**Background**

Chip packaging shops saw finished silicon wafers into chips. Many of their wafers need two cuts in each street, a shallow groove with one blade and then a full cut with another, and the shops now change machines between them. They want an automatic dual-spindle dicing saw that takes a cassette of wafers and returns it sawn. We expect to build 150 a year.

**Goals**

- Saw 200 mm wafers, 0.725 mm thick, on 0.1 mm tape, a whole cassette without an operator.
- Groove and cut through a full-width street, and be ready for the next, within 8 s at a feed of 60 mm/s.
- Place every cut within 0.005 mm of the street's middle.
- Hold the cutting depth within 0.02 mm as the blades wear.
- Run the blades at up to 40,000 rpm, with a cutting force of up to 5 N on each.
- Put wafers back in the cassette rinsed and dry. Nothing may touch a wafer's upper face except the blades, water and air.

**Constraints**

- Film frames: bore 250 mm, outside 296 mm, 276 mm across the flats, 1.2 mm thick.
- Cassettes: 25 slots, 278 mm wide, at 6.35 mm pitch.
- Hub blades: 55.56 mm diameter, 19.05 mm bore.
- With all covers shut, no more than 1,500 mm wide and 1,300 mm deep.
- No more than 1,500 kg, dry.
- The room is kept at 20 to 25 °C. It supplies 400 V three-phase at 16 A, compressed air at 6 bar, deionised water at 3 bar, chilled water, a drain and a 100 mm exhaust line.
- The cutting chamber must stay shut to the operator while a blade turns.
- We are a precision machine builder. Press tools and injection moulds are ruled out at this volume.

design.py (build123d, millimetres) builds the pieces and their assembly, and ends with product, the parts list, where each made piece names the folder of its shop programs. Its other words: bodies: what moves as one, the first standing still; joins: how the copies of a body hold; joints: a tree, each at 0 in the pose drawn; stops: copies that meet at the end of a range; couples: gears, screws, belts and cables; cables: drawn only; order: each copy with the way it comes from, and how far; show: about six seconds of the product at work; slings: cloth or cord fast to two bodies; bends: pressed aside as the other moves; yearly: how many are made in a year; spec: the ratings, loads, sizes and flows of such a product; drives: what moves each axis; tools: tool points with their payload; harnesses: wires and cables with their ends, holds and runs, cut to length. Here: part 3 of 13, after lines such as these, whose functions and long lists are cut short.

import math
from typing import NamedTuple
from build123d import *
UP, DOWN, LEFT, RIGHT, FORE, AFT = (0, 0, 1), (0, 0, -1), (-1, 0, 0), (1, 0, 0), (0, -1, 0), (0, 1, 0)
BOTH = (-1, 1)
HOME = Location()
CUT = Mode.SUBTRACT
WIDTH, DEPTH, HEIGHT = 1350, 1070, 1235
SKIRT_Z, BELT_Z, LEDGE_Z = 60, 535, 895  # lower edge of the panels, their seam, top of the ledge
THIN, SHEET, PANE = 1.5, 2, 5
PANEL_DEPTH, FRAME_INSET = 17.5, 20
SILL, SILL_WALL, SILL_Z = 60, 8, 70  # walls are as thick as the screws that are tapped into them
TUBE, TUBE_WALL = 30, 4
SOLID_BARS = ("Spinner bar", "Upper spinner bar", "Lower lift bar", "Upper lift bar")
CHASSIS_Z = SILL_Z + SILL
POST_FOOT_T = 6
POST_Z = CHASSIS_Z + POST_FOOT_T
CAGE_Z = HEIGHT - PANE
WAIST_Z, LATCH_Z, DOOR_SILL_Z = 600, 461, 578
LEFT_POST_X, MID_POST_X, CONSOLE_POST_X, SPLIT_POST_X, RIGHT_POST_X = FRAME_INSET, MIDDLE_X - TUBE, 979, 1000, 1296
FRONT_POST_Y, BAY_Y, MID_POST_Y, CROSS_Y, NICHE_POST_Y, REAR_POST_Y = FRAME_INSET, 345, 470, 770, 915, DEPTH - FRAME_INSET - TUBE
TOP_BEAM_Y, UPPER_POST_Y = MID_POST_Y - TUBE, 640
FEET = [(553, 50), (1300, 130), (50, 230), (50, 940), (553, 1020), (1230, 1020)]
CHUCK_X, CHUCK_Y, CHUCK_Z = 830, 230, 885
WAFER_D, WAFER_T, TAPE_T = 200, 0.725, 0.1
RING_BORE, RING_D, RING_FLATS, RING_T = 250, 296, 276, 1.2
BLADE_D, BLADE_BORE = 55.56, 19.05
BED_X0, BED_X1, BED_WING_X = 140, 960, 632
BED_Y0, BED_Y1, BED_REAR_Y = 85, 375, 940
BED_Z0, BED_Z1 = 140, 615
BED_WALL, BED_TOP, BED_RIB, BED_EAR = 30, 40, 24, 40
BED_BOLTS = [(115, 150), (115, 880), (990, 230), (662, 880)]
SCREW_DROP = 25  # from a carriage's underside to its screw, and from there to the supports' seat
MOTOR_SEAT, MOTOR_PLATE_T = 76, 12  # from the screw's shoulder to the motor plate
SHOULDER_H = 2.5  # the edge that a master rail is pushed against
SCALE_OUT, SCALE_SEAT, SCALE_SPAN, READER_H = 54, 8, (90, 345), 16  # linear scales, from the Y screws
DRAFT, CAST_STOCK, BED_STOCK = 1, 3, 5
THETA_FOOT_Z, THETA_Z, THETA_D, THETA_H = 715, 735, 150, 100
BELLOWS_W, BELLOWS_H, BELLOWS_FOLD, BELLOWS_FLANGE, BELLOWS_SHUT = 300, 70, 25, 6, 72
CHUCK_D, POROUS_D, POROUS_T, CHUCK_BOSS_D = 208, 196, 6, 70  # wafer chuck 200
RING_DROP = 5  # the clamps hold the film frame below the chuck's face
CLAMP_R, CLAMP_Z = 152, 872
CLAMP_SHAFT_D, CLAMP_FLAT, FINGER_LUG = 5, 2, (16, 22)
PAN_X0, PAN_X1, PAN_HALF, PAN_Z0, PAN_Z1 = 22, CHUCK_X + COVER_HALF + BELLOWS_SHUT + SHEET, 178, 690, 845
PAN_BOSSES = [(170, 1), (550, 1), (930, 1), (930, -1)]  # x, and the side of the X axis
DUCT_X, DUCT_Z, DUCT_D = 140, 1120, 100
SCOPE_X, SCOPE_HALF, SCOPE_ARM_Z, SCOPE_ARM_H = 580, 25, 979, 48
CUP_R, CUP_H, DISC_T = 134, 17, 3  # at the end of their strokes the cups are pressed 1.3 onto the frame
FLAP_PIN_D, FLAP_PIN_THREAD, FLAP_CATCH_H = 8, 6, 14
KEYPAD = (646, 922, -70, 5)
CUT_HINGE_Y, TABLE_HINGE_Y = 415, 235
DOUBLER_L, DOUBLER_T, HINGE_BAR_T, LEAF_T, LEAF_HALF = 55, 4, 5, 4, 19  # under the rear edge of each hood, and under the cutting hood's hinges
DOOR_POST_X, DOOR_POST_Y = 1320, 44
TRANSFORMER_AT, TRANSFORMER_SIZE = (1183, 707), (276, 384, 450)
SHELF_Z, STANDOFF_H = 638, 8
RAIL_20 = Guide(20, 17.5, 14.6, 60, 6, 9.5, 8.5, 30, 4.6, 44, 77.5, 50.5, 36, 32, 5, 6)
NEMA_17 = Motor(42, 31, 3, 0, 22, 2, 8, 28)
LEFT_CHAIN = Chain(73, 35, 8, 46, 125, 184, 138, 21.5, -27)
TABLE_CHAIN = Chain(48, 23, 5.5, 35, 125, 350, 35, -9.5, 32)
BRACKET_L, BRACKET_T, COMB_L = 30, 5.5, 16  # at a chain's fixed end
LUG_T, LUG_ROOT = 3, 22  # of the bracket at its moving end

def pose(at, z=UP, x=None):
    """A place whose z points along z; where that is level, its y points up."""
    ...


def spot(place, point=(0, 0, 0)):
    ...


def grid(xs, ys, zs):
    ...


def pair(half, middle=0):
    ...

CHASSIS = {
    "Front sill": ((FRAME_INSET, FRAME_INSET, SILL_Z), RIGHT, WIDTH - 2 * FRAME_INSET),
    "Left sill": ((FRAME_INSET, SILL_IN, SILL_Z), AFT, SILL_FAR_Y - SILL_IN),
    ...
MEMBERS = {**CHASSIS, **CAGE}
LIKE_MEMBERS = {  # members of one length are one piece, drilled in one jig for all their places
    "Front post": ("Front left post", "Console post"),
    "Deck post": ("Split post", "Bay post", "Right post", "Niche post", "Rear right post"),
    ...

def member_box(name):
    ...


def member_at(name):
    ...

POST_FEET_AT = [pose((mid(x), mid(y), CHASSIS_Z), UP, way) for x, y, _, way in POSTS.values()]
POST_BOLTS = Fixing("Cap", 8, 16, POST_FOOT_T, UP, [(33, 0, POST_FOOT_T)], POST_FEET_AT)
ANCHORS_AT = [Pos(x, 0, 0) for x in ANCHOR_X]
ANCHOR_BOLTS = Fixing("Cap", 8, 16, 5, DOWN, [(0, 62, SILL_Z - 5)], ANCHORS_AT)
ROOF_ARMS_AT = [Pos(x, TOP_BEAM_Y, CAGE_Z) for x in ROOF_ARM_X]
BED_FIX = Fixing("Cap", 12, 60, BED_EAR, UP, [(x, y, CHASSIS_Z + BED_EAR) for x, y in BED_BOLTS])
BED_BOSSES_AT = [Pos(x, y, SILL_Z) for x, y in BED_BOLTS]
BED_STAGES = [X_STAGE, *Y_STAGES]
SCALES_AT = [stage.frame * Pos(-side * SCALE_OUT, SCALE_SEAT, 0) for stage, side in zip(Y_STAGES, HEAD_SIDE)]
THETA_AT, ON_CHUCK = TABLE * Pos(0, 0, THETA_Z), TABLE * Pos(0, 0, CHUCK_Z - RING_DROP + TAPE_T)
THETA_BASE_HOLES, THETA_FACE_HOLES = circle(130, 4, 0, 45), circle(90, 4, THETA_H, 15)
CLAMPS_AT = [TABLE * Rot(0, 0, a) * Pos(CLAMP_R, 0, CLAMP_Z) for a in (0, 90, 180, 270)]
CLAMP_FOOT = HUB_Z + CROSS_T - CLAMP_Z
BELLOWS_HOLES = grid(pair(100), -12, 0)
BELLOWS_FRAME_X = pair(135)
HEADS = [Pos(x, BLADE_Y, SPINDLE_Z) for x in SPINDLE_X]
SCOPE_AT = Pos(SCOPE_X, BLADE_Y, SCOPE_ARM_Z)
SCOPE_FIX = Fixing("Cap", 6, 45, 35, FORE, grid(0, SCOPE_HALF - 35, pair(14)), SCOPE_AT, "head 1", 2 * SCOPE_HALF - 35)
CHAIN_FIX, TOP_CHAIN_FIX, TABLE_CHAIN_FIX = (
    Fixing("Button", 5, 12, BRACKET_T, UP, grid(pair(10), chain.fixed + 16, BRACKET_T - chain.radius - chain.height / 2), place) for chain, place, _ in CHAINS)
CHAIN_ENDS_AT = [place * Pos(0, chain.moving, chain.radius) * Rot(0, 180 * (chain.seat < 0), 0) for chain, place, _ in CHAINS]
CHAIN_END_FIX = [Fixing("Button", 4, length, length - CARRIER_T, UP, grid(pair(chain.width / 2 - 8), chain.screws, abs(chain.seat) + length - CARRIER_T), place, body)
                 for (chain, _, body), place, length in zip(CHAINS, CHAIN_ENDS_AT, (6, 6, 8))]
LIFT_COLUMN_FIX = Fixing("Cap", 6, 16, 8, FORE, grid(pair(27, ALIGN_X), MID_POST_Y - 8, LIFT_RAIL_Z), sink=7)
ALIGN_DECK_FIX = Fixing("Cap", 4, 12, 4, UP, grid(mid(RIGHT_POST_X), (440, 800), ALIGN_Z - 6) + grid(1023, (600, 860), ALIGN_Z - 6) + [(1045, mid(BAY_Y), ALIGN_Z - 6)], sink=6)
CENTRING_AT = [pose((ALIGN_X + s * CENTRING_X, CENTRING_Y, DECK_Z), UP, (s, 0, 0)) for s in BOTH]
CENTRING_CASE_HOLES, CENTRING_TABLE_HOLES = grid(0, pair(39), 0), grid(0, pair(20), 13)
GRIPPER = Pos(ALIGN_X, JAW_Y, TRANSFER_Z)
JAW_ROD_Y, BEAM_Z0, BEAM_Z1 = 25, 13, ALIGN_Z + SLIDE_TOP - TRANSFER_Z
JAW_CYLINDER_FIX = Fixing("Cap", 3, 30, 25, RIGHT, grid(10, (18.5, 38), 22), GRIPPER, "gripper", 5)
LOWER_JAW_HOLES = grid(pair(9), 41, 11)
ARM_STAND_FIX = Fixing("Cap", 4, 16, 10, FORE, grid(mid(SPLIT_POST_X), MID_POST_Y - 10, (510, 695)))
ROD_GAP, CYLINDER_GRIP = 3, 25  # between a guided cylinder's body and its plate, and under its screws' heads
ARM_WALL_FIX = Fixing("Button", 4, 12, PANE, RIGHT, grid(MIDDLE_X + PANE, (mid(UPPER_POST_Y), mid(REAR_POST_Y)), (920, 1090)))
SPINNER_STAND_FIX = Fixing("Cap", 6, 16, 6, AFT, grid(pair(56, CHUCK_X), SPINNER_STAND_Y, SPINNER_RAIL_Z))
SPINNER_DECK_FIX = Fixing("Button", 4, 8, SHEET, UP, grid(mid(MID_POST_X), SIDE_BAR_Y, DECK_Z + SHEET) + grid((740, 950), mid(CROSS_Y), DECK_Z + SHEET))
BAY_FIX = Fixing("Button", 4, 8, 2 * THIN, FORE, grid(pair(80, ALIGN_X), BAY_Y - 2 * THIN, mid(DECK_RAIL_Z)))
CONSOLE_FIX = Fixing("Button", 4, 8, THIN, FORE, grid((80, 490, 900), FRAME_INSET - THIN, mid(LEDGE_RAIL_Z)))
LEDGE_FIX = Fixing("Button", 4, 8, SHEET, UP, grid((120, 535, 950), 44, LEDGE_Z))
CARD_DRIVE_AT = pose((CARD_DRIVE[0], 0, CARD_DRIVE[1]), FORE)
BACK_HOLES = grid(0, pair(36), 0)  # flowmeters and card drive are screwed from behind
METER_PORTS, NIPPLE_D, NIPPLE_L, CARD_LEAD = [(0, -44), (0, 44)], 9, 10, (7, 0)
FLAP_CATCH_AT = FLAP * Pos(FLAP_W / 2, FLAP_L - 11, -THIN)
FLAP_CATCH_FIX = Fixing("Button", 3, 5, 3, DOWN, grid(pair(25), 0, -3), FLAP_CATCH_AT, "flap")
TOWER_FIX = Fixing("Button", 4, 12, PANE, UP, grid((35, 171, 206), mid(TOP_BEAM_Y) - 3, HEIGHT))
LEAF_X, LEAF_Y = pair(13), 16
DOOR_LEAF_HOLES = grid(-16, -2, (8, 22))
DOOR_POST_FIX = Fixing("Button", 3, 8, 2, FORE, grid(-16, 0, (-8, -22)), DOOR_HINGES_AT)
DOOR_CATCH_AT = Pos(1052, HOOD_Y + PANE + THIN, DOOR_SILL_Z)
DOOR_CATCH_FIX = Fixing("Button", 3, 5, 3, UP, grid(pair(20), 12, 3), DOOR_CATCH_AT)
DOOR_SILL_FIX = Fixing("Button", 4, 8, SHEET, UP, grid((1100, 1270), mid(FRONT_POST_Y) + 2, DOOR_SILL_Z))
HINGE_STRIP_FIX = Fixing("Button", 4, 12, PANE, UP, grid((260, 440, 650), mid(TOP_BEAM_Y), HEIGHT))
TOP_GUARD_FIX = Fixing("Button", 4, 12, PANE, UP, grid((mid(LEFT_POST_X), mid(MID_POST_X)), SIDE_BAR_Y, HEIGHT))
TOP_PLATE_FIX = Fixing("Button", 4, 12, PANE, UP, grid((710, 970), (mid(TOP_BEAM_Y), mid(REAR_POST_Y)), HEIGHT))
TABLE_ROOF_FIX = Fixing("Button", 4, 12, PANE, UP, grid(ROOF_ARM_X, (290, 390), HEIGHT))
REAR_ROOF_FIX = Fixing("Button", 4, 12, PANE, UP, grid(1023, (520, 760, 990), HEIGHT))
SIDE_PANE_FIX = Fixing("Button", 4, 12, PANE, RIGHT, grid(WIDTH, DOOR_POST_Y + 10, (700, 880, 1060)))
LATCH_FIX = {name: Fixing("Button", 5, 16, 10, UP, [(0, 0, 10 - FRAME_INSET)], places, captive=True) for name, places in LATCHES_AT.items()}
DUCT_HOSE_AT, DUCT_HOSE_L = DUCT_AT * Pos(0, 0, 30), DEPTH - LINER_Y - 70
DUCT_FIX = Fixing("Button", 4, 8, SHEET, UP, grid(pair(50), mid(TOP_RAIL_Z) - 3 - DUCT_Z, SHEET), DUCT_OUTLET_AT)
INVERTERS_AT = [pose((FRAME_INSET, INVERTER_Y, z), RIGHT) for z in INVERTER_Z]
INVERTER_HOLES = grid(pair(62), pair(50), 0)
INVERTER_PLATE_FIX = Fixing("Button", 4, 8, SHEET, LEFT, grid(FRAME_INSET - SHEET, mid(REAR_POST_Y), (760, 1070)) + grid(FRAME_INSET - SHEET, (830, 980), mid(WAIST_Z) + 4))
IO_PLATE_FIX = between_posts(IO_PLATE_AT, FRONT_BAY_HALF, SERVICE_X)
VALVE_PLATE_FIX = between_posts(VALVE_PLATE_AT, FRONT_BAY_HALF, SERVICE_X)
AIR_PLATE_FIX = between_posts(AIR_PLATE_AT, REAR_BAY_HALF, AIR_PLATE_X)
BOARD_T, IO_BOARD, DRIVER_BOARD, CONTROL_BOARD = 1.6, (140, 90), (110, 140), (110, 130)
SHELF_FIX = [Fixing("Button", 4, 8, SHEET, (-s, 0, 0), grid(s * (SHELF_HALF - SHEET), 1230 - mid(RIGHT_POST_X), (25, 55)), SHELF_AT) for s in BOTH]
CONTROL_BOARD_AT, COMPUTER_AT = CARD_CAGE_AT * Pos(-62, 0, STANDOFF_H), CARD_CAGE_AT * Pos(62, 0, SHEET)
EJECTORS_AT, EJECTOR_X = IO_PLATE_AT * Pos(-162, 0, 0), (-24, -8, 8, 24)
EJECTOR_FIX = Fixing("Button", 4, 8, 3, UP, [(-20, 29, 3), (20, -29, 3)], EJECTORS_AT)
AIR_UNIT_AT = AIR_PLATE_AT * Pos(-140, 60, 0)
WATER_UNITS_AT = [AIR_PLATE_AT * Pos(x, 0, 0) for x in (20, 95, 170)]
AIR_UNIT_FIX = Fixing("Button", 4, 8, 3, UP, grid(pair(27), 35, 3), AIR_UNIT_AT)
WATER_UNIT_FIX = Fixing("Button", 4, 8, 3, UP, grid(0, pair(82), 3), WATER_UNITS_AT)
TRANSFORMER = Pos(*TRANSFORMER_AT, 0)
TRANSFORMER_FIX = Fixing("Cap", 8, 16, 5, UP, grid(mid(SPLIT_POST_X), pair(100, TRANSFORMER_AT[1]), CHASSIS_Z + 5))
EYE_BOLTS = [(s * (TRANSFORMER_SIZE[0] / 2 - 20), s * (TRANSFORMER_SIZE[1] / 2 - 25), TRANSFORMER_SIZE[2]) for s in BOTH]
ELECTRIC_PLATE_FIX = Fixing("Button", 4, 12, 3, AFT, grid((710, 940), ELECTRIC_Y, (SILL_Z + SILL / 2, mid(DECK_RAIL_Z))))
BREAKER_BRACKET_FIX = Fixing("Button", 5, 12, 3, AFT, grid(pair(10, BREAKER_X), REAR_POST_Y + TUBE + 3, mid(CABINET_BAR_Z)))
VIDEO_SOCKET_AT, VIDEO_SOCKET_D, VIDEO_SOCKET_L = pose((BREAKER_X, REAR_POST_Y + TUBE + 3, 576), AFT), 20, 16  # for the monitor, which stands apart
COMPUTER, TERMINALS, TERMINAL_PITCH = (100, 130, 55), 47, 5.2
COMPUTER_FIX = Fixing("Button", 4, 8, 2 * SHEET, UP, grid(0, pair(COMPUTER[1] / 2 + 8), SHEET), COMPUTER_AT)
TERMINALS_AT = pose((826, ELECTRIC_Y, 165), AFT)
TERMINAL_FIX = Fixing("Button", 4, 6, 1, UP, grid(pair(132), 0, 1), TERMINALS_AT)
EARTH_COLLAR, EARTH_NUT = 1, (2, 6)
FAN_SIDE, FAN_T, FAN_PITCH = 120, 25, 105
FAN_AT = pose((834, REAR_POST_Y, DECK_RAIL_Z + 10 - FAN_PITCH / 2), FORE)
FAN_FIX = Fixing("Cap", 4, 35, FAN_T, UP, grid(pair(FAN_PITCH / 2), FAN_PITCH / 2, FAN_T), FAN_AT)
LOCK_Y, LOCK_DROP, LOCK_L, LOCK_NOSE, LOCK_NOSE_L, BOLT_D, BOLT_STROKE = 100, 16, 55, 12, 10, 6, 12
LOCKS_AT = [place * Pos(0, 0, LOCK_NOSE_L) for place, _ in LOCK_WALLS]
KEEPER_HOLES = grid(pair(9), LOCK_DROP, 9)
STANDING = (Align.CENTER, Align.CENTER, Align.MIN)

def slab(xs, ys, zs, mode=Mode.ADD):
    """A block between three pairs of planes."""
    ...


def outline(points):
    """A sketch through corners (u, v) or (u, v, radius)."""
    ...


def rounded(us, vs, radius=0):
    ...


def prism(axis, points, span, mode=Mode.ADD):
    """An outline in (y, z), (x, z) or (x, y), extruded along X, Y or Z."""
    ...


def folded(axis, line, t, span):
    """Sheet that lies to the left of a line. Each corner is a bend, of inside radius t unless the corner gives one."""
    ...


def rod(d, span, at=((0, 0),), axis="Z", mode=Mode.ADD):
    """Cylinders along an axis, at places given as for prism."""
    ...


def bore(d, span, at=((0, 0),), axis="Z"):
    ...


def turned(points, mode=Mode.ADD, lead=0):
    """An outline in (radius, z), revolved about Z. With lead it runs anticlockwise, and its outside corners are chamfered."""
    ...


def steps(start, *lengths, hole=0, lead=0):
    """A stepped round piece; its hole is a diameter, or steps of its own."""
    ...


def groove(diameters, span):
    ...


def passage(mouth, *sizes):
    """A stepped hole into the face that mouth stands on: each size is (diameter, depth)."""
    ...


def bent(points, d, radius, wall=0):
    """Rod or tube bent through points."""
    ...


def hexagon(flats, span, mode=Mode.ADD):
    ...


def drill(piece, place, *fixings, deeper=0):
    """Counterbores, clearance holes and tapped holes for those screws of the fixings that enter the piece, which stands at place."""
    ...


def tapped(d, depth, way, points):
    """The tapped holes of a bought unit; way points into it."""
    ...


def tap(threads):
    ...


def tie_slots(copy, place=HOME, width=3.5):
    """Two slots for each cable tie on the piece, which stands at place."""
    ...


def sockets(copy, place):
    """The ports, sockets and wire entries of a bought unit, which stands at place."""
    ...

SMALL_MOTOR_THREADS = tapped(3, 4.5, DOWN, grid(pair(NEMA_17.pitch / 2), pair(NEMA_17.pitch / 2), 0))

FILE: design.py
def make_small_motor(length):
    half = NEMA_17.side / 2
    with BuildPart() as case:
        prism("Z", rounded(pair(half), pair(half), 5), (-length, 0))
        rod(NEMA_17.pilot, (0, NEMA_17.pilot_h))
        slab(pair(8), (half - 1, half + 6), (2 - length, 12 - length))  # socket
        slab(pair(6.3), (half + 1, half + 6), pair(3, 7 - length), CUT)
        bore(NEMA_17.shaft + 0.2, (-41, NEMA_17.pilot_h))
        tap(SMALL_MOTOR_THREADS)
    return case.part


def make_slide_screw(slide):
    with BuildPart() as screw:
        steps(-40, (NEMA_17.shaft, 4), (10, slide.span - 13), (5.97, slide.span))
    return screw.part


def make_slide_nut():
    with BuildPart() as nut:
        prism("Z", rounded(pair(15.5), pair(9), 4), (-5, 0))
        rod(16, (0, 24))
        bore(10.3, (-5, 24))
        bore(3.4, (-5, 0), [(x, 0) for x in pair(11.5)])
    return nut.part


def make_guided_cylinder(size, copy, place):
    with BuildPart() as body:
        prism("Z", rounded(pair(size.width / 2), pair(size.thick / 2), 2), (-size.length, 0))
        bore(size.rod_d + 0.1, (-size.length, 0), [(x, 0) for x in pair(size.rods)])
        bore(size.rod_d - 1.9, (2 - size.length, 0))
        holes = [(x, z) for x in pair(11) for z in size.holes]
        bore(4.5, pair(size.thick), holes, "Y")
        bore(8, (CYLINDER_GRIP - size.thick / 2, size.thick), holes, "Y")
        for z in size.switches:  # reed switches
            slab((size.width / 2 - 10, size.width / 2 - 3), (size.thick / 2, size.thick / 2 + 5), pair(11, z))
        sockets(copy, place)
    return body.part


def cylinder_threads(size):
    return tapped(5, size.plate, DOWN, grid(pair(12), 0, ROD_GAP + size.plate))


def make_guided_rod(size):
    with BuildPart() as rods:
        prism("Z", rounded(pair(size.width / 2 - 1), pair(size.thick / 2 - 2), 2), (ROD_GAP, ROD_GAP + size.plate))
        rod(size.rod_d, (3 - size.length, ROD_GAP), [(x, 0) for x in pair(size.rods)])
        rod(size.rod_d - 2, (3 - size.length, ROD_GAP))
        tap(cylinder_threads(size))
    return rods.part


THETA_FACE_D, THETA_FACE_T, THETA_BORE = 110, 13, 35
THETA_BASE_THREADS, THETA_FACE_THREADS = tapped(6, 9, UP, THETA_BASE_HOLES), tapped(6, THETA_FACE_T, DOWN, THETA_FACE_HOLES)


def make_theta_motor():
    with BuildPart() as stator:
        steps(0, (THETA_D, THETA_H - 8), hole=THETA_BORE)
        bore(THETA_FACE_D + 0.2, (THETA_H - THETA_FACE_T - 0.1, THETA_H))
        tap(THETA_BASE_THREADS)
        sockets("Theta motor-1", THETA_AT)
    return stator.part


def make_theta_rotor():
    with BuildPart() as rotor:
        steps(THETA_H - THETA_FACE_T, (THETA_FACE_D, THETA_H), hole=THETA_BORE)
        tap(THETA_FACE_THREADS)
    return rotor.part


CLAMP_THREADS = tapped(4, 9, UP, grid(-14, pair(8), CLAMP_FOOT))
CLAMP_SEAT = CHUCK_Z - RING_DROP - CLAMP_Z


def make_clamp_actuator():
    with BuildPart() as case:
        prism("Y", [(-26, CLAMP_FOOT), (8, CLAMP_FOOT), (8, CLAMP_SEAT, 7.5), (-26, CLAMP_SEAT)], pair(15))
        bore(5.1, (-12, 15), axis="Y")
        tap(CLAMP_THREADS)
        sockets("Clamp actuator-1", CLAMPS_AT[0])
    return case.part


def make_clamp_shaft():
    with BuildPart() as shaft:
        rod(CLAMP_SHAFT_D, (-11.9, 22), axis="Y")
        slab(pair(3), (15.5, 22), (-3, -CLAMP_FLAT), CUT)
    return shaft.part


BELLOWS_THREADS = tapped(4, 5, UP, BELLOWS_HOLES)
BELLOWS_FRAME_THREADS = tapped(3, 8, FORE, grid(BELLOWS_FRAME_X, 0, BELLOWS_FLANGE / 2))


def band(inset, width):
    a, b = BELLOWS_W / 2 - inset, BELLOWS_W / 2 - inset - width
    return [(-a, -BELLOWS_H), (-a, -inset), (a, -inset), (a, -BELLOWS_H), (b, -BELLOWS_H), (b, -inset - width), (-b, -inset - width), (-b, -BELLOWS_H)]


def make_bellows(length, folds=16):
    """A U of pleated fabric along z, with its top on y = 0 and its fixed flange on z = 0."""
    wall, step = 2 if length > 200 else 10, (length - 2 * BELLOWS_FLANGE) / (2 * folds)
    crest, root = outline(band(1, wall)), outline(band(BELLOWS_FOLD - wall, wall))
    with BuildPart() as bellows:
        loft([Pos(0, 0, BELLOWS_FLANGE + k * step) * (root if k % 2 else crest) for k in range(2 * folds + 1)], ruled=True)
        prism("Z", band(0, BELLOWS_FOLD), (0, BELLOWS_FLANGE))
        tap(BELLOWS_THREADS)
    return bellows.part


def make_bellows_frame():
    """The moving flange of a bellows, which is screwed to the table cover."""
    with BuildPart() as flange:
        prism("Z", band(0, BELLOWS_FOLD), (0, BELLOWS_FLANGE))
        tap(BELLOWS_FRAME_THREADS)
    return flange.part


def make_blade():
    with BuildPart() as blade:
        turned([(BLADE_BORE / 2, 0), (BLADE_D / 2, 0), (BLADE_D / 2, -0.2), (27, -0.2), (21, -2.5), (21, -4.5), (BLADE_BORE / 2, -4.5)])
    return blade.part


def make_breakage_detector():
    with BuildPart() as fork:
        prism("Z", rounded(pair(19), (-13, 12), 2), (42, 52))
        for y in ((-8, -4), (2, 6)):
            slab(pair(4), y, (25, 42))
        bore(3.4, (42, 52), [(x, 0) for x in pair(14)])
        sockets("Breakage detector-1", HEADS[0])
    return fork.part


def make_microscope():
    with BuildPart() as scope:
        prism("Z", rounded(pair(32), pair(SCOPE_HALF), 3), (-30, 110))
        with Locations(*grid(pair(15), 0, 0)):  # low and high power objectives, and their cameras
            rod(22, (-48, -30))
            rod(16, (-59, -48))
            rod(24, (110, 125))
            slab(pair(14.5), pair(14.5), (125, 170))
        drill(scope, SCOPE_AT, SCOPE_FIX)
    return scope.part


def make_drag_chain(size, copy, place, fixing):
    half, outer, inner = size.width / 2, size.radius + size.height / 2, size.radius - size.height / 2
    turn, comb = 180 / round(math.pi * size.radius / size.pitch), size.fixed + BRACKET_L
    links = [Rot((k + 0.5) * turn, 0, 0) for k in range(round(180 / turn))]
    links += [Pos(0, (k + 0.5) * size.pitch, 0) for k in range(max(1, size.moving // size.pitch - 1))]
    links += [Pos(0, (k + 0.5) * size.pitch, 0) * Rot(180, 0, 0) for k in range(size.fixed // size.pitch)]
    with BuildPart() as chain:
        for x in (-half, half - size.cheek):
            prism("X", [(size.moving, outer), (-outer, outer, outer - 0.5), (-outer, -outer, outer - 0.5), (size.fixed, -outer),
                        (size.fixed, -inner), (-inner, -inner, inner - 0.5), (-inner, inner, inner - 0.5), (size.moving, inner)], (x, x + size.cheek))
        with Locations(*links):
            for z in (inner + 0.2, outer - 2.7):
                slab(pair(half - 4), pair(size.pitch / 6), (z, z + 2.3))
            for s in BOTH:
                bore(0.4 * size.height, (s * half, s * (half - 1)), [(0, size.radius)], "X")
        slab(pair(half), (size.fixed, comb), (-outer, BRACKET_T - outer))
        slab(pair(half), (comb - 3, comb + COMB_L), (BRACKET_T - outer - 1, BRACKET_T - outer + 3))  # strain relief
        tie_slots(copy, place)
        drill(chain, place, fixing)
    return chain.part


def make_chain_bracket():
    """It reaches round the carrier's edge, and its lugs take the pivots of the last link."""
    size, edge = LEFT_CHAIN, -58
    with BuildPart() as bracket:
        prism("X", [(edge - LUG_ROOT, size.seat + LUG_T), (edge - LUG_ROOT, -12, 12), (-5, -12, 11), (-5, 12, 11), (edge, 12), (edge, size.seat),
                    (size.screws + 8, size.seat), (size.screws + 8, size.seat + LUG_T)], pair(size.width / 2 + LUG_T))
        slab(pair(size.width / 2 + 0.3), (edge - LUG_ROOT, 0), pair(size.seat), CUT)
        drill(bracket, CHAIN_ENDS_AT[0], CHAIN_END_FIX[0])
    return bracket.part


def make_table_chain_bracket():
    size, back = TABLE_CHAIN, TABLE_CHAIN.height / 2 + LUG_T
    with BuildPart() as bracket:
        prism("X", [(-28, back), (-28, -9, 9), (0, -9), (0, -size.seat), (size.screws + 8, -size.seat), (size.screws + 8, back)], pair(size.width / 2 + LUG_T))
        slab(pair(size.width / 2 + 0.3), (-28, 0), pair(size.height / 2 + 0.3), CUT)
        slab(pair(size.width / 2 - 2), (2, 22), pair(back), CUT)  # for the cable ties
        drill(bracket, CHAIN_ENDS_AT[2], CHAIN_END_FIX[2])
    return bracket.part


CENTRING_CASE_THREADS, CENTRING_TABLE_THREADS = tapped(4, 8, DOWN, CENTRING_CASE_HOLES), tapped(4, 9, DOWN, CENTRING_TABLE_HOLES)


def make_centring_slide():
    with BuildPart() as case:
        slab(pair(25), pair(45), (-20, 0))
        prism("X", [(-28.05, 0), (-28.05, -4.95), (-32.05, -4.95), (-32.05, -10.05), (32.05, -10.05), (32.05, -4.95), (28.05, -4.95), (28.05, 0)], pair(20), CUT)
        tap(CENTRING_CASE_THREADS)
        sockets("Centring slide-1", CENTRING_AT[0])
        sockets("Centring slide-2", CENTRING_AT[1])
    return case.part


def make_centring_table():
    with BuildPart() as table:
        prism("X", [(-28, 13), (-28, -5), (-32, -5), (-32, -10), (32, -10), (32, -5), (28, -5), (28, 13)], pair(12))
        tap(CENTRING_TABLE_THREADS)
    return table.part


JAW_CYLINDER_THREADS, JAW_ROD_THREADS = tapped(3, 6, UP, LOWER_JAW_HOLES), tapped(3, 7, UP, [(0, JAW_ROD_Y, 7.2)])


def make_jaw_cylinder():
    with BuildPart() as body:
        slab(pair(15), (15, 45), (11, 48))
        bore(6.1, (11, 40), [(0, JAW_ROD_Y)])
        tap(JAW_CYLINDER_THREADS)
        drill(body, GRIPPER, JAW_CYLINDER_FIX)
        sockets("Jaw cylinder-1", GRIPPER)
    return body.part


def make_jaw_rod():
    with BuildPart() as piston:
        rod(6, (7.2, 39), [(0, JAW_ROD_Y)])
        tap(JAW_ROD_THREADS)
    return piston.part


def make_suction_cup():
    with BuildPart() as cup:
        turned([(1, DISC_T + 7), (1.4, DISC_T + 7), (1.9, DISC_T + 3), (1.5, DISC_T + 3), (1.5, DISC_T), (2.5, DISC_T),  # barb for tube 4
                (2.5, 0), (4, 0), (4, -6), (3, -6), (3, 4 - CUP_H), (5.5, -CUP_H), (4.7, -CUP_H), (1, 3 - CUP_H)])
    return cup.part


def make_film_frame():
    with BuildPart() as ring:
        steps(0, (RING_D, RING_T), hole=RING_BORE)
        slab(pair(RING_FLATS / 2), pair(RING_FLATS / 2), (0, RING_T), Mode.INTERSECT)
        for x in (-60.4, 63.5):
            prism("Z", [(x - 5, 140), (x, 128), (x + 5, 140)], (0, RING_T), CUT)
    return ring.part


def make_stretched_tape():
    """Under the film frame; its middle is stretched up over the chuck."""
    top = [(0, RING_DROP), (CHUCK_D / 2, RING_DROP), (RING_BORE / 2, 0), (RING_BORE / 2 + 7, 0)]
    with BuildPart() as tape:
        turned(top + [(r, z - TAPE_T) for r, z in reversed(top)])
    return tape.part


def make_wafer():
    with BuildPart() as wafer:
        rod(WAFER_D, (0, WAFER_T))
        prism("Z", [(-2, -WAFER_D / 2 - 1), (2, -WAFER_D / 2 - 1), (0, 1 - WAFER_D / 2)], (0, WAFER_T), CUT)
    return wafer.part


def make_levelling_foot():
    with BuildPart() as foot:
        turned([(0, 0), (30, 0), (30, 8), (14, 18), (8, 18), (8, 115), (0, 115)])
        hexagon(24, (18, 30))
    return foot.part


def make_latch():
    """A flush cup that snaps into the panel; its captive screw draws it onto the frame."""
    with BuildPart() as latch:
        prism("Z", rounded(pair(10.5), pair(15.5), 1.5), (0, 1.5))
        slab(pair(8.4), pair(13.4), (-FRAME_INSET, 0))
        for s in BOTH:
            prism("Y", [(s * 8, -THIN), (s * 9, -THIN), (s * 8, -6)], pair(4))
        slab(pair(7), pair(12), (10 - FRAME_INSET, 1.5), CUT)
        steps(-FRAME_INSET - 6, (5, -10), (10, -4))
        slab(pair(0.7), pair(5), (-6, -4), CUT)
    return latch.part


def handle_threads(pitch):
    return tapped(5, 9, UP, grid(pair(pitch / 2), 0, 0))


def make_handle(pitch, d):
    with BuildPart() as handle:
        bent([(-pitch / 2, 0, 0), (-pitch / 2, 0, 35), (pitch / 2, 0, 35), (pitch / 2, 0, 0)], d, d + 2)
        tap(handle_threads(pitch))
    return handle.part


LEAF_DROP = {1: PANE, -1: PANE + DOUBLER_T}


def leaf_threads(side):
    return tapped(4, LEAF_T, DOWN, grid(LEAF_X, side * LEAF_Y, -LEAF_DROP[side]))


def make_hood_hinge(side):
    """A cranked friction hinge whose leaves lie under the panes: side 1 is the fixed half with the pin, -1 the moving half."""
    drop = LEAF_DROP[side]
    with BuildPart() as leaf:
        slab(pair(LEAF_HALF), (side * 6, side * 23), (-drop - LEAF_T, -drop))
        prism("X", [(0, 0), (side * 8.5, -3), (side * 8.5, -drop - LEAF_T), (side * 6, -drop - LEAF_T), (0, -4)], (side * 0.02, side * 10))
        rod(9, (side * 0.02, side * 10), axis="X")
        rod(4 if side > 0 else 3.98, (-10, 1), axis="X", mode=Mode.ADD if side > 0 else CUT)
        tap(leaf_threads(side))
    return leaf.part


DOOR_LEAF_THREADS = tapped(3, 3.5, AFT, DOOR_LEAF_HOLES)


def make_door_hinge():
    with BuildPart() as leaf:
        slab((-24, 0), (0, 2), (-29, 0))
        steps(-29, (7, 0), (3.95, 25))
        bore(3.4, (0, 2), [(x, -z) for x, _, z in DOOR_LEAF_HOLES], "Y")
    return leaf.part

def make_door_hinge_flag():
    with BuildPart() as leaf:
        slab((-24, 0), (-2, 1.5), (0, 29))
        rod(7, (0, 29))
        bore(4, (0, 26))
        tap(DOOR_LEAF_THREADS)
    return leaf.part


def make_door_catch():
    with BuildPart() as catch:
        slab(pair(26), (0, 17), (0, 3))
        slab(pair(15), (0, 17), (3, 16))
        drill(catch, DOOR_CATCH_AT, DOOR_CATCH_FIX)
    return catch.part


def make_flap_catch():
    with BuildPart() as catch:
        slab(pair(31), pair(7), (-3, 0))
        prism("Y", rounded(pair(20), (-FLAP_CATCH_H, -1), 1), pair(7))
        drill(catch, FLAP_CATCH_AT, FLAP_CATCH_FIX)
    return catch.part


def make_carry_handle():
    with BuildPart() as handle:
        slab(pair(4), pair(42), (0, 3))
        bent([(0, -38, 3.2), (-50, -38, 3.2), (-50, 38, 3.2), (0, 38, 3.2)], 6, 10)
        bore(3.4, (0, 3), [(0, y) for y in pair(25)])
    return handle.part


BACK_THREADS, METER_THREADS = tapped(3, 7, UP, BACK_HOLES), tapped(3, 7, UP, [(0, 0, 0)])
METER_KNOB_Y = -44


def make_flowmeter():
    with BuildPart() as meter:
        slab(pair(10), pair(53), (0, 8))
        slab(pair(10), (-53, -33), (8, 26))
        rod(20, (47, 53), [(0, 17)], "Y")
        rod(16, (26, 29), [(0, METER_KNOB_Y)])
        rod(NIPPLE_D, (-NIPPLE_L, 0), METER_PORTS)  # inlet and outlet, which also keep it from turning
        bore(6, (-NIPPLE_L, 0), METER_PORTS)
        tap(METER_THREADS)
    return meter.part


def make_flowmeter_tube():
    with BuildPart() as tube:
        rod(18, (-33, 47), [(0, 17.5)], "Y")
        bore(7, (-33, 47), [(0, 17.5)], "Y")
        with Locations(*[(0, y, 0) for y in range(-25, 45, 8)]):  # scale
            slab(pair(9), pair(0.3), (25.7, 27), CUT)
    return tube.part


def make_flowmeter_knob():
    with BuildPart() as knob:
        rod(13, (29, 40), [(0, METER_KNOB_Y)])
        fillet(knob.edges().sort_by(Axis.Z)[-1], 2)
    return knob.part


def make_card_drive():
    with BuildPart() as drive:
        slab(pair(12.7), pair(51), (0, 37))
        slab((-1, 3), pair(45), (20, 37), CUT)
        slab((-9, -5), (-40, -28), (37, 39))
        tap(BACK_THREADS)
        sockets("Card drive-1", CARD_DRIVE_AT)
    return drive.part


def make_snap_instrument(bezel, body, depth):
    """A rectangular instrument that snaps into the gauge panel; sizes are half widths."""
    with BuildPart() as case:
        slab(pair(bezel[0]), pair(bezel[1]), (0, 3))
        slab(pair(bezel[0] - 4), pair(bezel[1] - 4), (2, 3), CUT)
        slab(pair(body[0] - 0.1), pair(body[1] - 0.1), (-depth, 0))
        slab(pair(body[0] - 1.5), pair(body[1] - 1.5), (-depth, -1), CUT)
        slab(pair(body[0] - 3), pair(body[1] - 3), (-depth, 0))
        for s in BOTH:
            prism("Y", [(s * (body[0] - 0.5), -SHEET), (s * (body[0] + 0.5), -SHEET), (s * (body[0] - 0.5), -7)], pair(5))
    return case.part


READOUT_BEZEL, READOUT_BODY, COOLANT_BEZEL, COOLANT_BODY = (20.8, 20.8), (18, 18), (11, 41), (8, 37)
GAUGE_HOLE, REGULATOR_HOLE, KEY_HOLE, LAMP_HOLE, PANEL_NUT_H = 46, 24, 22, 12, 4


def make_gauge():
    with BuildPart() as case:
        turned([(0, -34), (5, -34), (5, -22), (GAUGE_HOLE / 2, -22), (GAUGE_HOLE / 2, 0), (27.5, 0), (27.5, 5, 2), (24, 5), (24, 1), (0, 1)])
    return case.part


def make_gauge_dial():
    with BuildPart() as dial:
        rod(47.8, (1, 2))
        with PolarLocations(20, 11, -45, 297):
            slab(pair(2), pair(0.4), (1.6, 2), CUT)
        bore(2, (1, 2))
    return dial.part


def make_gauge_pointer():
    with BuildPart() as pointer:
        prism("Z", [(-13, -13), (4, 2), (2, 4)], (2, 2.6))
        steps(1, (2, 2), (4, 3))
    return pointer.part


def make_regulator():
    with BuildPart() as regulator:
        steps(-30, (REGULATOR_HOLE, 0), (28, 22), (10, 28))
        with PolarLocations(14.5, 12):
            bore(3, (8, 22))
    return regulator.part


def make_key_switch():
    with BuildPart() as switch:
        steps(-30, (KEY_HOLE, 0), (29, 7), (17, 10))
        slab(pair(0.8), pair(4), (4, 10), CUT)
    return switch.part


def make_panel_button():
    with BuildPart() as button:
        turned([(0, -26), (LAMP_HOLE / 2, -26), (LAMP_HOLE / 2, 0), (9, 0), (9, 4), (7.5, 4), (7.5, 9, 2), (0, 9)])
    return button.part


def make_keypad():
    x0, x1, y0, y1 = KEYPAD
    with BuildPart() as keypad:
        slab((x0 - 4, x1 + 4), (y0 - 4, y1 + 4), (-10, -SHEET))
        with Locations((x1 - 85, (y0 + y1) / 2)), GridLocations(17, 16, 9, 4):
            slab(pair(7), pair(6), (-SHEET, 0.3 - SHEET))
        sockets("Keypad-1", Pos(0, 0, LEDGE_Z))
    return keypad.part


def make_stop_button():
    with BuildPart() as body:
        steps(-44, (22, SHEET), (29.5, 12), (20, 20))
    return body.part


def make_stop_mushroom():
    with BuildPart() as head:
        turned([(0, 20), (17, 20), (17, 31, 5), (0, 33)])
    return head.part


def make_air_gun():
    with BuildPart() as gun:
        prism("X", rounded(pair(10), (0, 20), 5), (0, 95))
        prism("Y", [(2, 20), (22, 20), (2, 48), (-4, 46)], pair(4))  # lever
        rod(7, (95, 135), [(0, 10)], "X")
        rod(14, (135, 175), [(0, 10)], "X")
        rod(9, (-12, 0), [(0, 10)], "X")
    return gun.part


def make_air_outlet():
    with BuildPart() as fitting:
        steps(-14, (12, 0), (11, 12), hole=4)
        hexagon(14, (0, 4))
        bore(4, (0, 4))
    return fitting.part


def make_board_support():
    """Snaps into a hole of 4.2 in the plate and one of 3.2 in the board."""
    top = STANDOFF_H + BOARD_T
    with BuildPart() as support:
        turned([(0, -3), (1.6, -3), (2.5, 0), (2.05, 0), (2.05, SHEET), (3.5, SHEET), (3.5, STANDOFF_H), (1.55, STANDOFF_H), (1.55, top), (1.95, top), (1.2, top + 3), (0, top + 3)])
        for span in ((-3, SHEET + 1.5), (STANDOFF_H - 1.5, top + 3)):
            slab(pair(0.6), pair(4), span, CUT)
    return support.part


def make_duct_hose():
    length, ribs, cuff = DUCT_HOSE_L, 30, DUCT_D / 2 - 0.02  # the cuffs stretch over the spigots
    pitch = (length - 60) / ribs
    wall = [(DUCT_D / 2 + (2 if k % 2 == 0 else 5), 30 + k * pitch / 2) for k in range(2 * ribs + 1)]
    with BuildPart() as hose:
        turned([(cuff, 0), (DUCT_D / 2 + 2, 0), *wall, (DUCT_D / 2 + 2, length), (cuff, length)])
    return hose.part


def make_hose_clip(d):
    with BuildPart() as clip:
        rod(d + 1.4, pair(4.5))
        slab(pair(10), (d / 2 - 2, d / 2 + 9), pair(6))
        bore(d - 0.04, pair(6))
    return clip.part


INVERTER_THREADS = tapped(4, 6, UP, INVERTER_HOLES)


def make_computer():
    w, h, d = COMPUTER
    with BuildPart() as computer:
        prism("Y", rounded(pair(w / 2), (0, d), 3), pair(h / 2))
        slab(pair(w / 2 - 10), pair(h / 2 + 15), (0, SHEET))
        with Locations(*grid(pair(w / 2), 0, tuple(range(10, d - 5, 6)))):  # fins
            slab(pair(5), pair(h / 2), pair(1.8), CUT)
        with Locations((0, 25, d)), GridLocations(30, 20, 2, 3):  # USB sockets
            slab(pair(6.5), pair(2.8), (-9, 0), CUT)
        sockets("Computer-1", COMPUTER_AT)
        drill(computer, COMPUTER_AT, COMPUTER_FIX)
    return computer.part


def make_terminal_strip():
    with BuildPart() as strip:
        folded("X", [(-17.5, 6.5), (-13.5, 6.5, 0.5), (-13.5, 0, 0.5), (13.5, 0, 0.5), (13.5, 6.5, 0.5), (17.5, 6.5)], 1, pair(140))  # 35 mm top-hat rail
        prism("X", [(-24, 7.5), (24, 7.5), (24, 32), (14, 47), (-14, 47), (-24, 32)], pair(TERMINALS * TERMINAL_PITCH / 2 + 2))
        poles = tuple((k - (TERMINALS - 1) / 2) * TERMINAL_PITCH for k in range(TERMINALS))
        bore(4, (40, 47), grid(poles, pair(9), 0))
        with Locations(*[(pole_x(group, pole + 1), 0) for group, count in FUSED_POLES.items() for pole in range(count)]):  # fuse carriers
            slab(pair(2.2), pair(6), (47, 57))
        for side in BOTH:
            bore(4.4, (16 * side, 24 * side), grid(poles, 24, 0), "Y")
        drill(strip, TERMINALS_AT, TERMINAL_FIX)
    return strip.part


def make_fan():
    with BuildPart() as fan:
        prism("Z", rounded(pair(FAN_SIDE / 2), pair(FAN_SIDE / 2), 6), (0, FAN_T))
        groove((45, FAN_SIDE - 4), (0, FAN_T - 2))
        for d in range(50, FAN_SIDE - 10, 14):  # finger guard
            groove((d, d + 10), (0, FAN_T))
        with PolarLocations(0, 4, 45):
            slab((0, FAN_SIDE / 2), pair(2), (FAN_T - 2, FAN_T))
        with PolarLocations(38, 7), Locations(Pos(0, 0, 11) * Rot(35, 0, 0)):
            Box(34, 22, 1.5)
        drill(fan, FAN_AT, FAN_FIX)
    return fan.part


def make_hood_lock():
    with BuildPart() as lock:
        steps(-LOCK_L, (25, -4 - LOCK_NOSE_L), (LOCK_NOSE, 0))
        hexagon(24, (-4 - LOCK_NOSE_L, -LOCK_NOSE_L))
        bore(BOLT_D + 0.1, (-2 * BOLT_STROKE - 10, 0))
        sockets("Hood lock-1", LOCKS_AT[0])
    return lock.part


def make_lock_bolt():
    with BuildPart() as bolt:
        steps(-BOLT_STROKE - 10, (BOLT_D, BOLT_STROKE), lead=1)
    return bolt.part


KEEPER_THREADS = tapped(4, 10, FORE, KEEPER_HOLES)


def make_lock_keeper():
    with BuildPart() as keeper:
        prism("Y", rounded(pair(15), (3, 15), 2), (-9, LOCK_DROP))
        bore(BOLT_D + 1, (0, 15))
        tap(KEEPER_THREADS)
    return keeper.part


def make_inverter():
    with BuildPart() as inverter:
        prism("Z", rounded(pair(70), pair(64), 3), (0, 138))
        with Locations((0, 64, 35)), GridLocations(8, 1, 14, 1):
            slab(pair(2), pair(3), pair(22), CUT)
        tap(INVERTER_THREADS)
        sockets("Inverter-1", INVERTERS_AT[0])
    return inverter.part


def make_switchgear(size, copy, place):
    """Drive, supply, breaker or contactor, on a back plate with two ears."""
    w, h, d = size
    with BuildPart() as unit:
        prism("X", [(-h / 2, 0), (h / 2, 0), (h / 2, d - 18), (h / 2 - 18, d - 18), (h / 2 - 18, d), (18 - h / 2, d), (18 - h / 2, d - 18), (-h / 2, d - 18)], pair(w / 2))
        slab(pair(w / 2), pair(h / 2 + 13), (0, 3))
        bore(4.5, (0, 3), [(0, y) for y in pair(h / 2 + 7)])
        bore(7, (d - 24, d), grid((-w / 3.5, 0, w / 3.5), pair(h / 2 - 9), 0))  # terminals
        sockets(copy, place)
    return unit.part


def make_breaker(size, copy, place):
    face = size[2]
    with BuildPart() as breaker:
        add(make_switchgear(size, copy, place))
        slab(pair(22), pair(14), (face - 8, face), CUT)
        prism("X", [(-2, face - 8), (6, face - 8), (12, face, 1), (7, face, 1)], pair(20))  # lever
    return breaker.part


def make_video_socket():
    with BuildPart() as socket:
        steps(-VIDEO_SOCKET_L, (VIDEO_SOCKET_D, 0), (26, 14), lead=0.5)
        slab(pair(7), pair(2.3), (5, 14), CUT)
        sockets("Video socket-1", VIDEO_SOCKET_AT)
    return socket.part


def make_earth_stud():
    """The ring terminal lies between its collar and its nut."""
    with BuildPart() as stud:
        steps(0, (10, EARTH_COLLAR), (5, 12))
        hexagon(8, EARTH_NUT)
    return stud.part


def make_solenoid_valve():
    with BuildPart() as valve:
        steps(-12, (6, -7), (10, 0), (22, 16))
        hexagon(24, (0, 8))
        prism("Z", rounded(pair(15), pair(14), 5), (16, 42))
    return valve.part


def make_ejectors():
    with BuildPart() as block:
        slab(pair(32), pair(35), (0, 3))
        for x in EJECTOR_X:
            prism("X", rounded(pair(22), (2, 36), 1), pair(7.5, x))
        rod(11, (36, 46), grid(EJECTOR_X, 0, 0))  # silencers
        sockets("Ejector block-1", EJECTORS_AT)
        drill(block, EJECTORS_AT, EJECTOR_FIX)
    return block.part


def make_air_unit():
    with BuildPart() as unit:
        slab(pair(40), (-20, 44), (0, 3))
        prism("Y", rounded(pair(80), (3, 59), 5), pair(20))
        rod(44, (-130, -20), [(x, 31) for x in (-54, 0)], "Y")  # filter and mist separator
        rod(36, (-75, -20), [(54, 31)], "Y")  # regulator
        rod(38, (59, 80), [(54, 0)])
        sockets("Air unit-1", AIR_UNIT_AT)
        drill(unit, AIR_UNIT_AT, AIR_UNIT_FIX)
    return unit.part


def make_water_unit():
    with BuildPart() as unit:
        slab(pair(15), pair(90), (0, 3))
        prism("Z", rounded(pair(20), pair(72), 4), (3, 42))
        rod(36, (42, 66), [(0, 35)])
        rod(24, (66, 88), [(0, 35)])
        slab(pair(16), (-60, -15), (42, 70))
        sockets("Water unit-2", WATER_UNITS_AT[1])
        drill(unit, WATER_UNITS_AT[0], WATER_UNIT_FIX)
    return unit.part


TRANSFORMER_THREADS = tapped(8, 14, DOWN, EYE_BOLTS)


def make_transformer():
    w, l, h = TRANSFORMER_SIZE
    with BuildPart() as case:
        prism("Y", rounded(pair(w / 2), (SKIRT_Z, h), 4), pair(l / 2))
        with Locations(*[(w / 2, 0, z) for z in (195, 355, 390)]), GridLocations(1, 10, 1, 30):
            slab(pair(2), pair(2.5), pair(11), CUT)
        rod(8, (w / 2, w / 2 + 2), [(y, z) for y in pair(l / 2 - 10) for z in (100, 250, 400)], "X")  # screws of its side cover
        with GridLocations(w - 50, l - 60, 2, 2):  # castors
            rod(50, pair(10), [(0, 25)], "X")
            slab(pair(14), pair(16), (22, SKIRT_Z))
        slab((SPLIT_POST_X - TRANSFORMER_AT[0], 1 - w / 2), pair(120), (CHASSIS_Z, CHASSIS_Z + 5))
        for y in (-117, -83, 83, 117):  # gussets of its anchor bracket
            prism("Y", [(SPLIT_POST_X - TRANSFORMER_AT[0], CHASSIS_Z + 5), (1 - w / 2, CHASSIS_Z + 5), (1 - w / 2, CHASSIS_Z + 90)], pair(3, y))
        drill(case, TRANSFORMER, TRANSFORMER_FIX)
        tap(TRANSFORMER_THREADS)
    return case.part


def make_eye_bolt():
    with BuildPart() as bolt:
        steps(-13, (8, 0), (20, 6))
        with Locations(pose((0, 0, 20), RIGHT)):
            Torus(14, 4)
    return bolt.part


# ---------------------------------------------------------------- chassis, cage and bed

BOSS_D, BOSS_HOLE_D, FOOT_THREAD_L = 28, 28.25, 30
FRAME_FIXINGS = [
    BREAKER_BRACKET_FIX, POST_BOLTS, ANCHOR_BOLTS, LIFT_COLUMN_FIX, ALIGN_DECK_FIX, ARM_STAND_FIX, ARM_WALL_FIX, SPINNER_STAND_FIX, SPINNER_DECK_FIX, BAY_FIX, CONSOLE_FIX,
    LEDGE_FIX, TOWER_FIX, DOOR_SILL_FIX, HINGE_STRIP_FIX, TOP_GUARD_FIX, TOP_PLATE_FIX, REAR_ROOF_FIX, *LATCH_FIX.values(), DUCT_FIX, INVERTER_PLATE_FIX,
    IO_PLATE_FIX, VALVE_PLATE_FIX, AIR_PLATE_FIX, *SHELF_FIX, TRANSFORMER_FIX, ELECTRIC_PLATE_FIX, FAN_FIX, TABLE_CHAIN_FIX,
]


def member(name, *alike):
    """A sawn length of square tube or bar along z, drilled and tapped for what it carries."""
    side, wall = (SILL, SILL_WALL) if name in CHASSIS else (TUBE, TUBE_WALL)
    length, place = MEMBERS[name][2], member_at(name)
    with BuildPart() as tube:
        with BuildSketch():
            if name in SOLID_BARS:
                Rectangle(side, side)
            else:
                RectangleRounded(side, side, wall)
                Rectangle(side - 2 * wall, side - 2 * wall, mode=CUT)
        extrude(amount=length)
        for each in (name, *alike):
            drill(tube, member_at(each), *FRAME_FIXINGS)
        if bosses := [place.inverse() * Pos(x, y, SILL_Z) for x, y in FEET + BED_BOLTS if member_under(x, y, SILL_Z) == name]:
            with Locations(*bosses):
                Cylinder(BOSS_HOLE_D / 2, SILL, align=STANDING, mode=CUT)
    return tube.part


def member_under(*point):
    return next(name for name in MEMBERS if all(low <= c <= high for c, (low, high) in zip(point, member_box(name))))


def make_front_sill():
    return member("Front sill")


def make_left_sill():
    return member("Left sill")


def make_left_bearer():
    return member("Left bearer")


def make_middle_bearer():
    return member("Middle bearer")


def make_right_bearer():
    return member("Right bearer")


def make_rear_sill():
    return member("Rear sill")


def make_loader_sill():
    return member("Loader sill")


def make_corner_sill():
    return member("Corner sill")


def make_loader_cross_sill():
    return member("Loader cross sill")


def make_middle_cross_sill():
    return member("Middle cross sill")


def make_front_post():
    return member(*LIKE_MEMBERS["Front post"])


def make_front_right_post():
    return member("Front right post")


def make_left_post():
    return member("Left post")


def make_middle_post():
    return member("Middle post")


def make_deck_post():
    return member(*LIKE_MEMBERS["Deck post"])


def make_rear_left_post():
    return member("Rear left post")


def make_rear_post():
    return member(*LIKE_MEMBERS["Rear post"])


def make_latch_bar():
    return member("Latch bar")


def make_loader_latch_bar():
    return member("Loader latch bar")


def make_bay_side_bar():
    return member("Bay side bar")


def make_door_bar():
    return member("Door bar")


def make_ledge_bar():
    return member("Ledge bar")


def make_waist_bar():
    return member("Waist bar")


def make_spinner_bar():
    return member(*LIKE_MEMBERS["Spinner bar"])


def make_lift_bar():
    return member(*LIKE_MEMBERS["Lift bar"])


def make_side_bar():
    return member(*LIKE_MEMBERS["Side bar"])


def make_split_deck_bar():
    return member("Split deck bar")


def make_right_deck_bar():
    return member("Right deck bar")


def make_bay_deck_bar():
    return member("Bay deck bar")


def make_cross_bar():
    return member(*LIKE_MEMBERS["Cross bar"])


def make_loader_rear_bar():
    return member("Loader rear bar")


def make_top_beam():
    return member("Top beam")


def make_upper_middle_post():
    return member("Upper middle post")


def make_split_top_bar():
    return member("Split top bar")


def make_rear_bar():
    return member(*LIKE_MEMBERS["Rear bar"])


def make_short_rear_bar():
    return member(*LIKE_MEMBERS["Short rear bar"])


def make_rafter():
    return member(*LIKE_MEMBERS["Rafter"])


def make_foot_boss():
    with BuildPart() as boss:
        steps(SILL_Z, (BOSS_D, CHASSIS_Z), lead=1)
        passage(Pos(0, 0, CHASSIS_Z), (18, SILL - FOOT_THREAD_L), (16, SILL))
    return boss.part


def make_bed_boss():
    with BuildPart() as boss:
        steps(0, (BOSS_D, SILL), lead=1)
        drill(boss, BED_BOSSES_AT[0], BED_FIX)
    return boss.part


def make_post_foot():
    with BuildPart() as foot:
        prism("Z", rounded((-TUBE / 2, 45), pair(TUBE / 2), 3), (0, POST_FOOT_T))
        drill(foot, POST_FEET_AT[0], POST_BOLTS)
    return foot.part


def make_anchor():
    with BuildPart() as anchor:
        folded("X", [(-10, 0), (40, 0, 6.5), (40, SILL_Z - 5, 6.5), (80, SILL_Z - 5)], 5, pair(20))
        bore(13.5, (0, 5), [(0, 8)])
        drill(anchor, ANCHORS_AT[0], ANCHOR_BOLTS)
    return anchor.part


HOOK_T, HOOK_IN = 3, 9


def make_panel_hook():
    rise = SILL_Z - SKIRT_Z
    with BuildPart() as hook:
        prism("X", [(rise, -55), (-6, -55), (-6, 2 - HOOK_IN), (3, 2 - HOOK_IN), (3, -2 - HOOK_IN), (0, -2 - HOOK_IN), (0, -25), (rise, -25)], pair(HOOK_T / 2))
    return hook.part


def make_roof_arm():
    with BuildPart() as arm:
        slab(pair(10), (TABLE_HINGE_Y + 27 - TOP_BEAM_Y, 0), (-10, 0))
        drill(arm, ROOF_ARMS_AT[0], TABLE_ROOF_FIX, deeper=2)
    return arm.part


TOWER_PAD_AT = Pos(FRAME_INSET + 3, TOP_BEAM_Y + 3, CAGE_Z)


def make_tower_pad():
    with BuildPart() as pad:
        slab((0, 200), (0, 20), (0, PANE - SHEET))
        drill(pad, TOWER_PAD_AT, TOWER_FIX)
    return pad.part


DOOR_POST_AT = Pos(DOOR_POST_X, DOOR_POST_Y, DOOR_SILL_Z - SHEET)


def make_door_post():
    with BuildPart() as post:
        slab((0, WIDTH - PANE - DOOR_POST_X), (0, 15), (-25, 640))
        slab((0, WIDTH), (0, FRONT_POST_Y + TUBE - DOOR_POST_Y), (-25, 0), CUT)  # laps the bar below
        drill(post, DOOR_POST_AT, DOOR_POST_FIX, SIDE_PANE_FIX)
    return post.part


def make_loader_side():
    inner = RIGHT_POST_X + TUBE
    with BuildPart() as side:
        folded("Y", [(WIDTH, LEDGE_Z), (inner, LEDGE_Z), (inner, POST_Z)], WIDTH - FRAME_INSET - inner, (BAY_Y, REAR_POST_Y + TUBE))
        for ys, zs in (((498, 917), (0, 765)), ((380, 460), (790, 842)), ((780, 829), (800, 842)), ((950, 1015), (160, 500))):
            prism("X", rounded(ys, zs, 4), (inner, WIDTH - 10), CUT)
        drill(side, HOME, LATCH_FIX["Right panel"])
    return side.part


class Pad(NamedTuple):
    """A raised face of the bed, milled to the height z."""

    xs: list
    ys: list
    z: float


def pad(place, across, height, along):
    low, high = spot(place, (across[0], height, along[0])), spot(place, (across[1], height, along[1]))
    return Pad(sorted((low[0], high[0])), sorted((low[1], high[1])), low[2])


def rail_pad(stage, k, across, height=0):
    return pad(stage.rails[k], across, height, (0, stage.rail_l))


MASTER_RAILS = (0, 0, 1)  # of the X, Y1 and Y2 stages
BED_PADS = [
    *[rail_pad(stage, k, pair(17), SHOULDER_H) if k == master else rail_pad(stage, k, pair(14)) for stage, master in zip(BED_STAGES, MASTER_RAILS) for k in (0, 1)],
    *[pad(stage.frame, pair(half), -SCREW_DROP, span) for stage in BED_STAGES for half, span in ((48, (-MOTOR_SEAT - 1, 55)), (35, pair(16, stage.thread + 4)))],
    *[pad(place, pair(9), 0, (SCALE_SPAN[0] - 6, SCALE_SPAN[1] + 6)) for place in SCALES_AT],
    *[Pad(pair(17, x), pair(16, CHUCK_Y + side * 122), PAN_Z0) for x, side in PAN_BOSSES],
]
RAIL_SEATS = [rail_pad(stage, master, (-RAIL_20.width / 2, RAIL_20.width)) for stage, master in zip(BED_STAGES, MASTER_RAILS)]
BED_DATUM_Z, BED_CORE_D, BED_CORE_Z, SPOT_FACE_D, BED_GATE_X = 600, 130, 380, 20, 1006
BED_SPREAD = (BED_Z1 - BED_Z0) * math.tan(math.radians(DRAFT))
CELL_XS = [(BED_X0 + BED_WALL - 10, 379), (379 + BED_RIB - 6, BED_WING_X - BED_WALL + 8), (BED_WING_X, BED_X1 - BED_WALL + 8)]
CELL_YS = [(BED_Y0 + BED_WALL - 8, BED_Y1 - BED_WALL + 8), (BED_Y1, 635), (635 + BED_RIB - 6, BED_REAR_Y - BED_WALL + 10)]
BED_CELLS = [(xs, ys) for xs in CELL_XS[:2] for ys in CELL_YS] + [(CELL_XS[2], CELL_YS[0])]
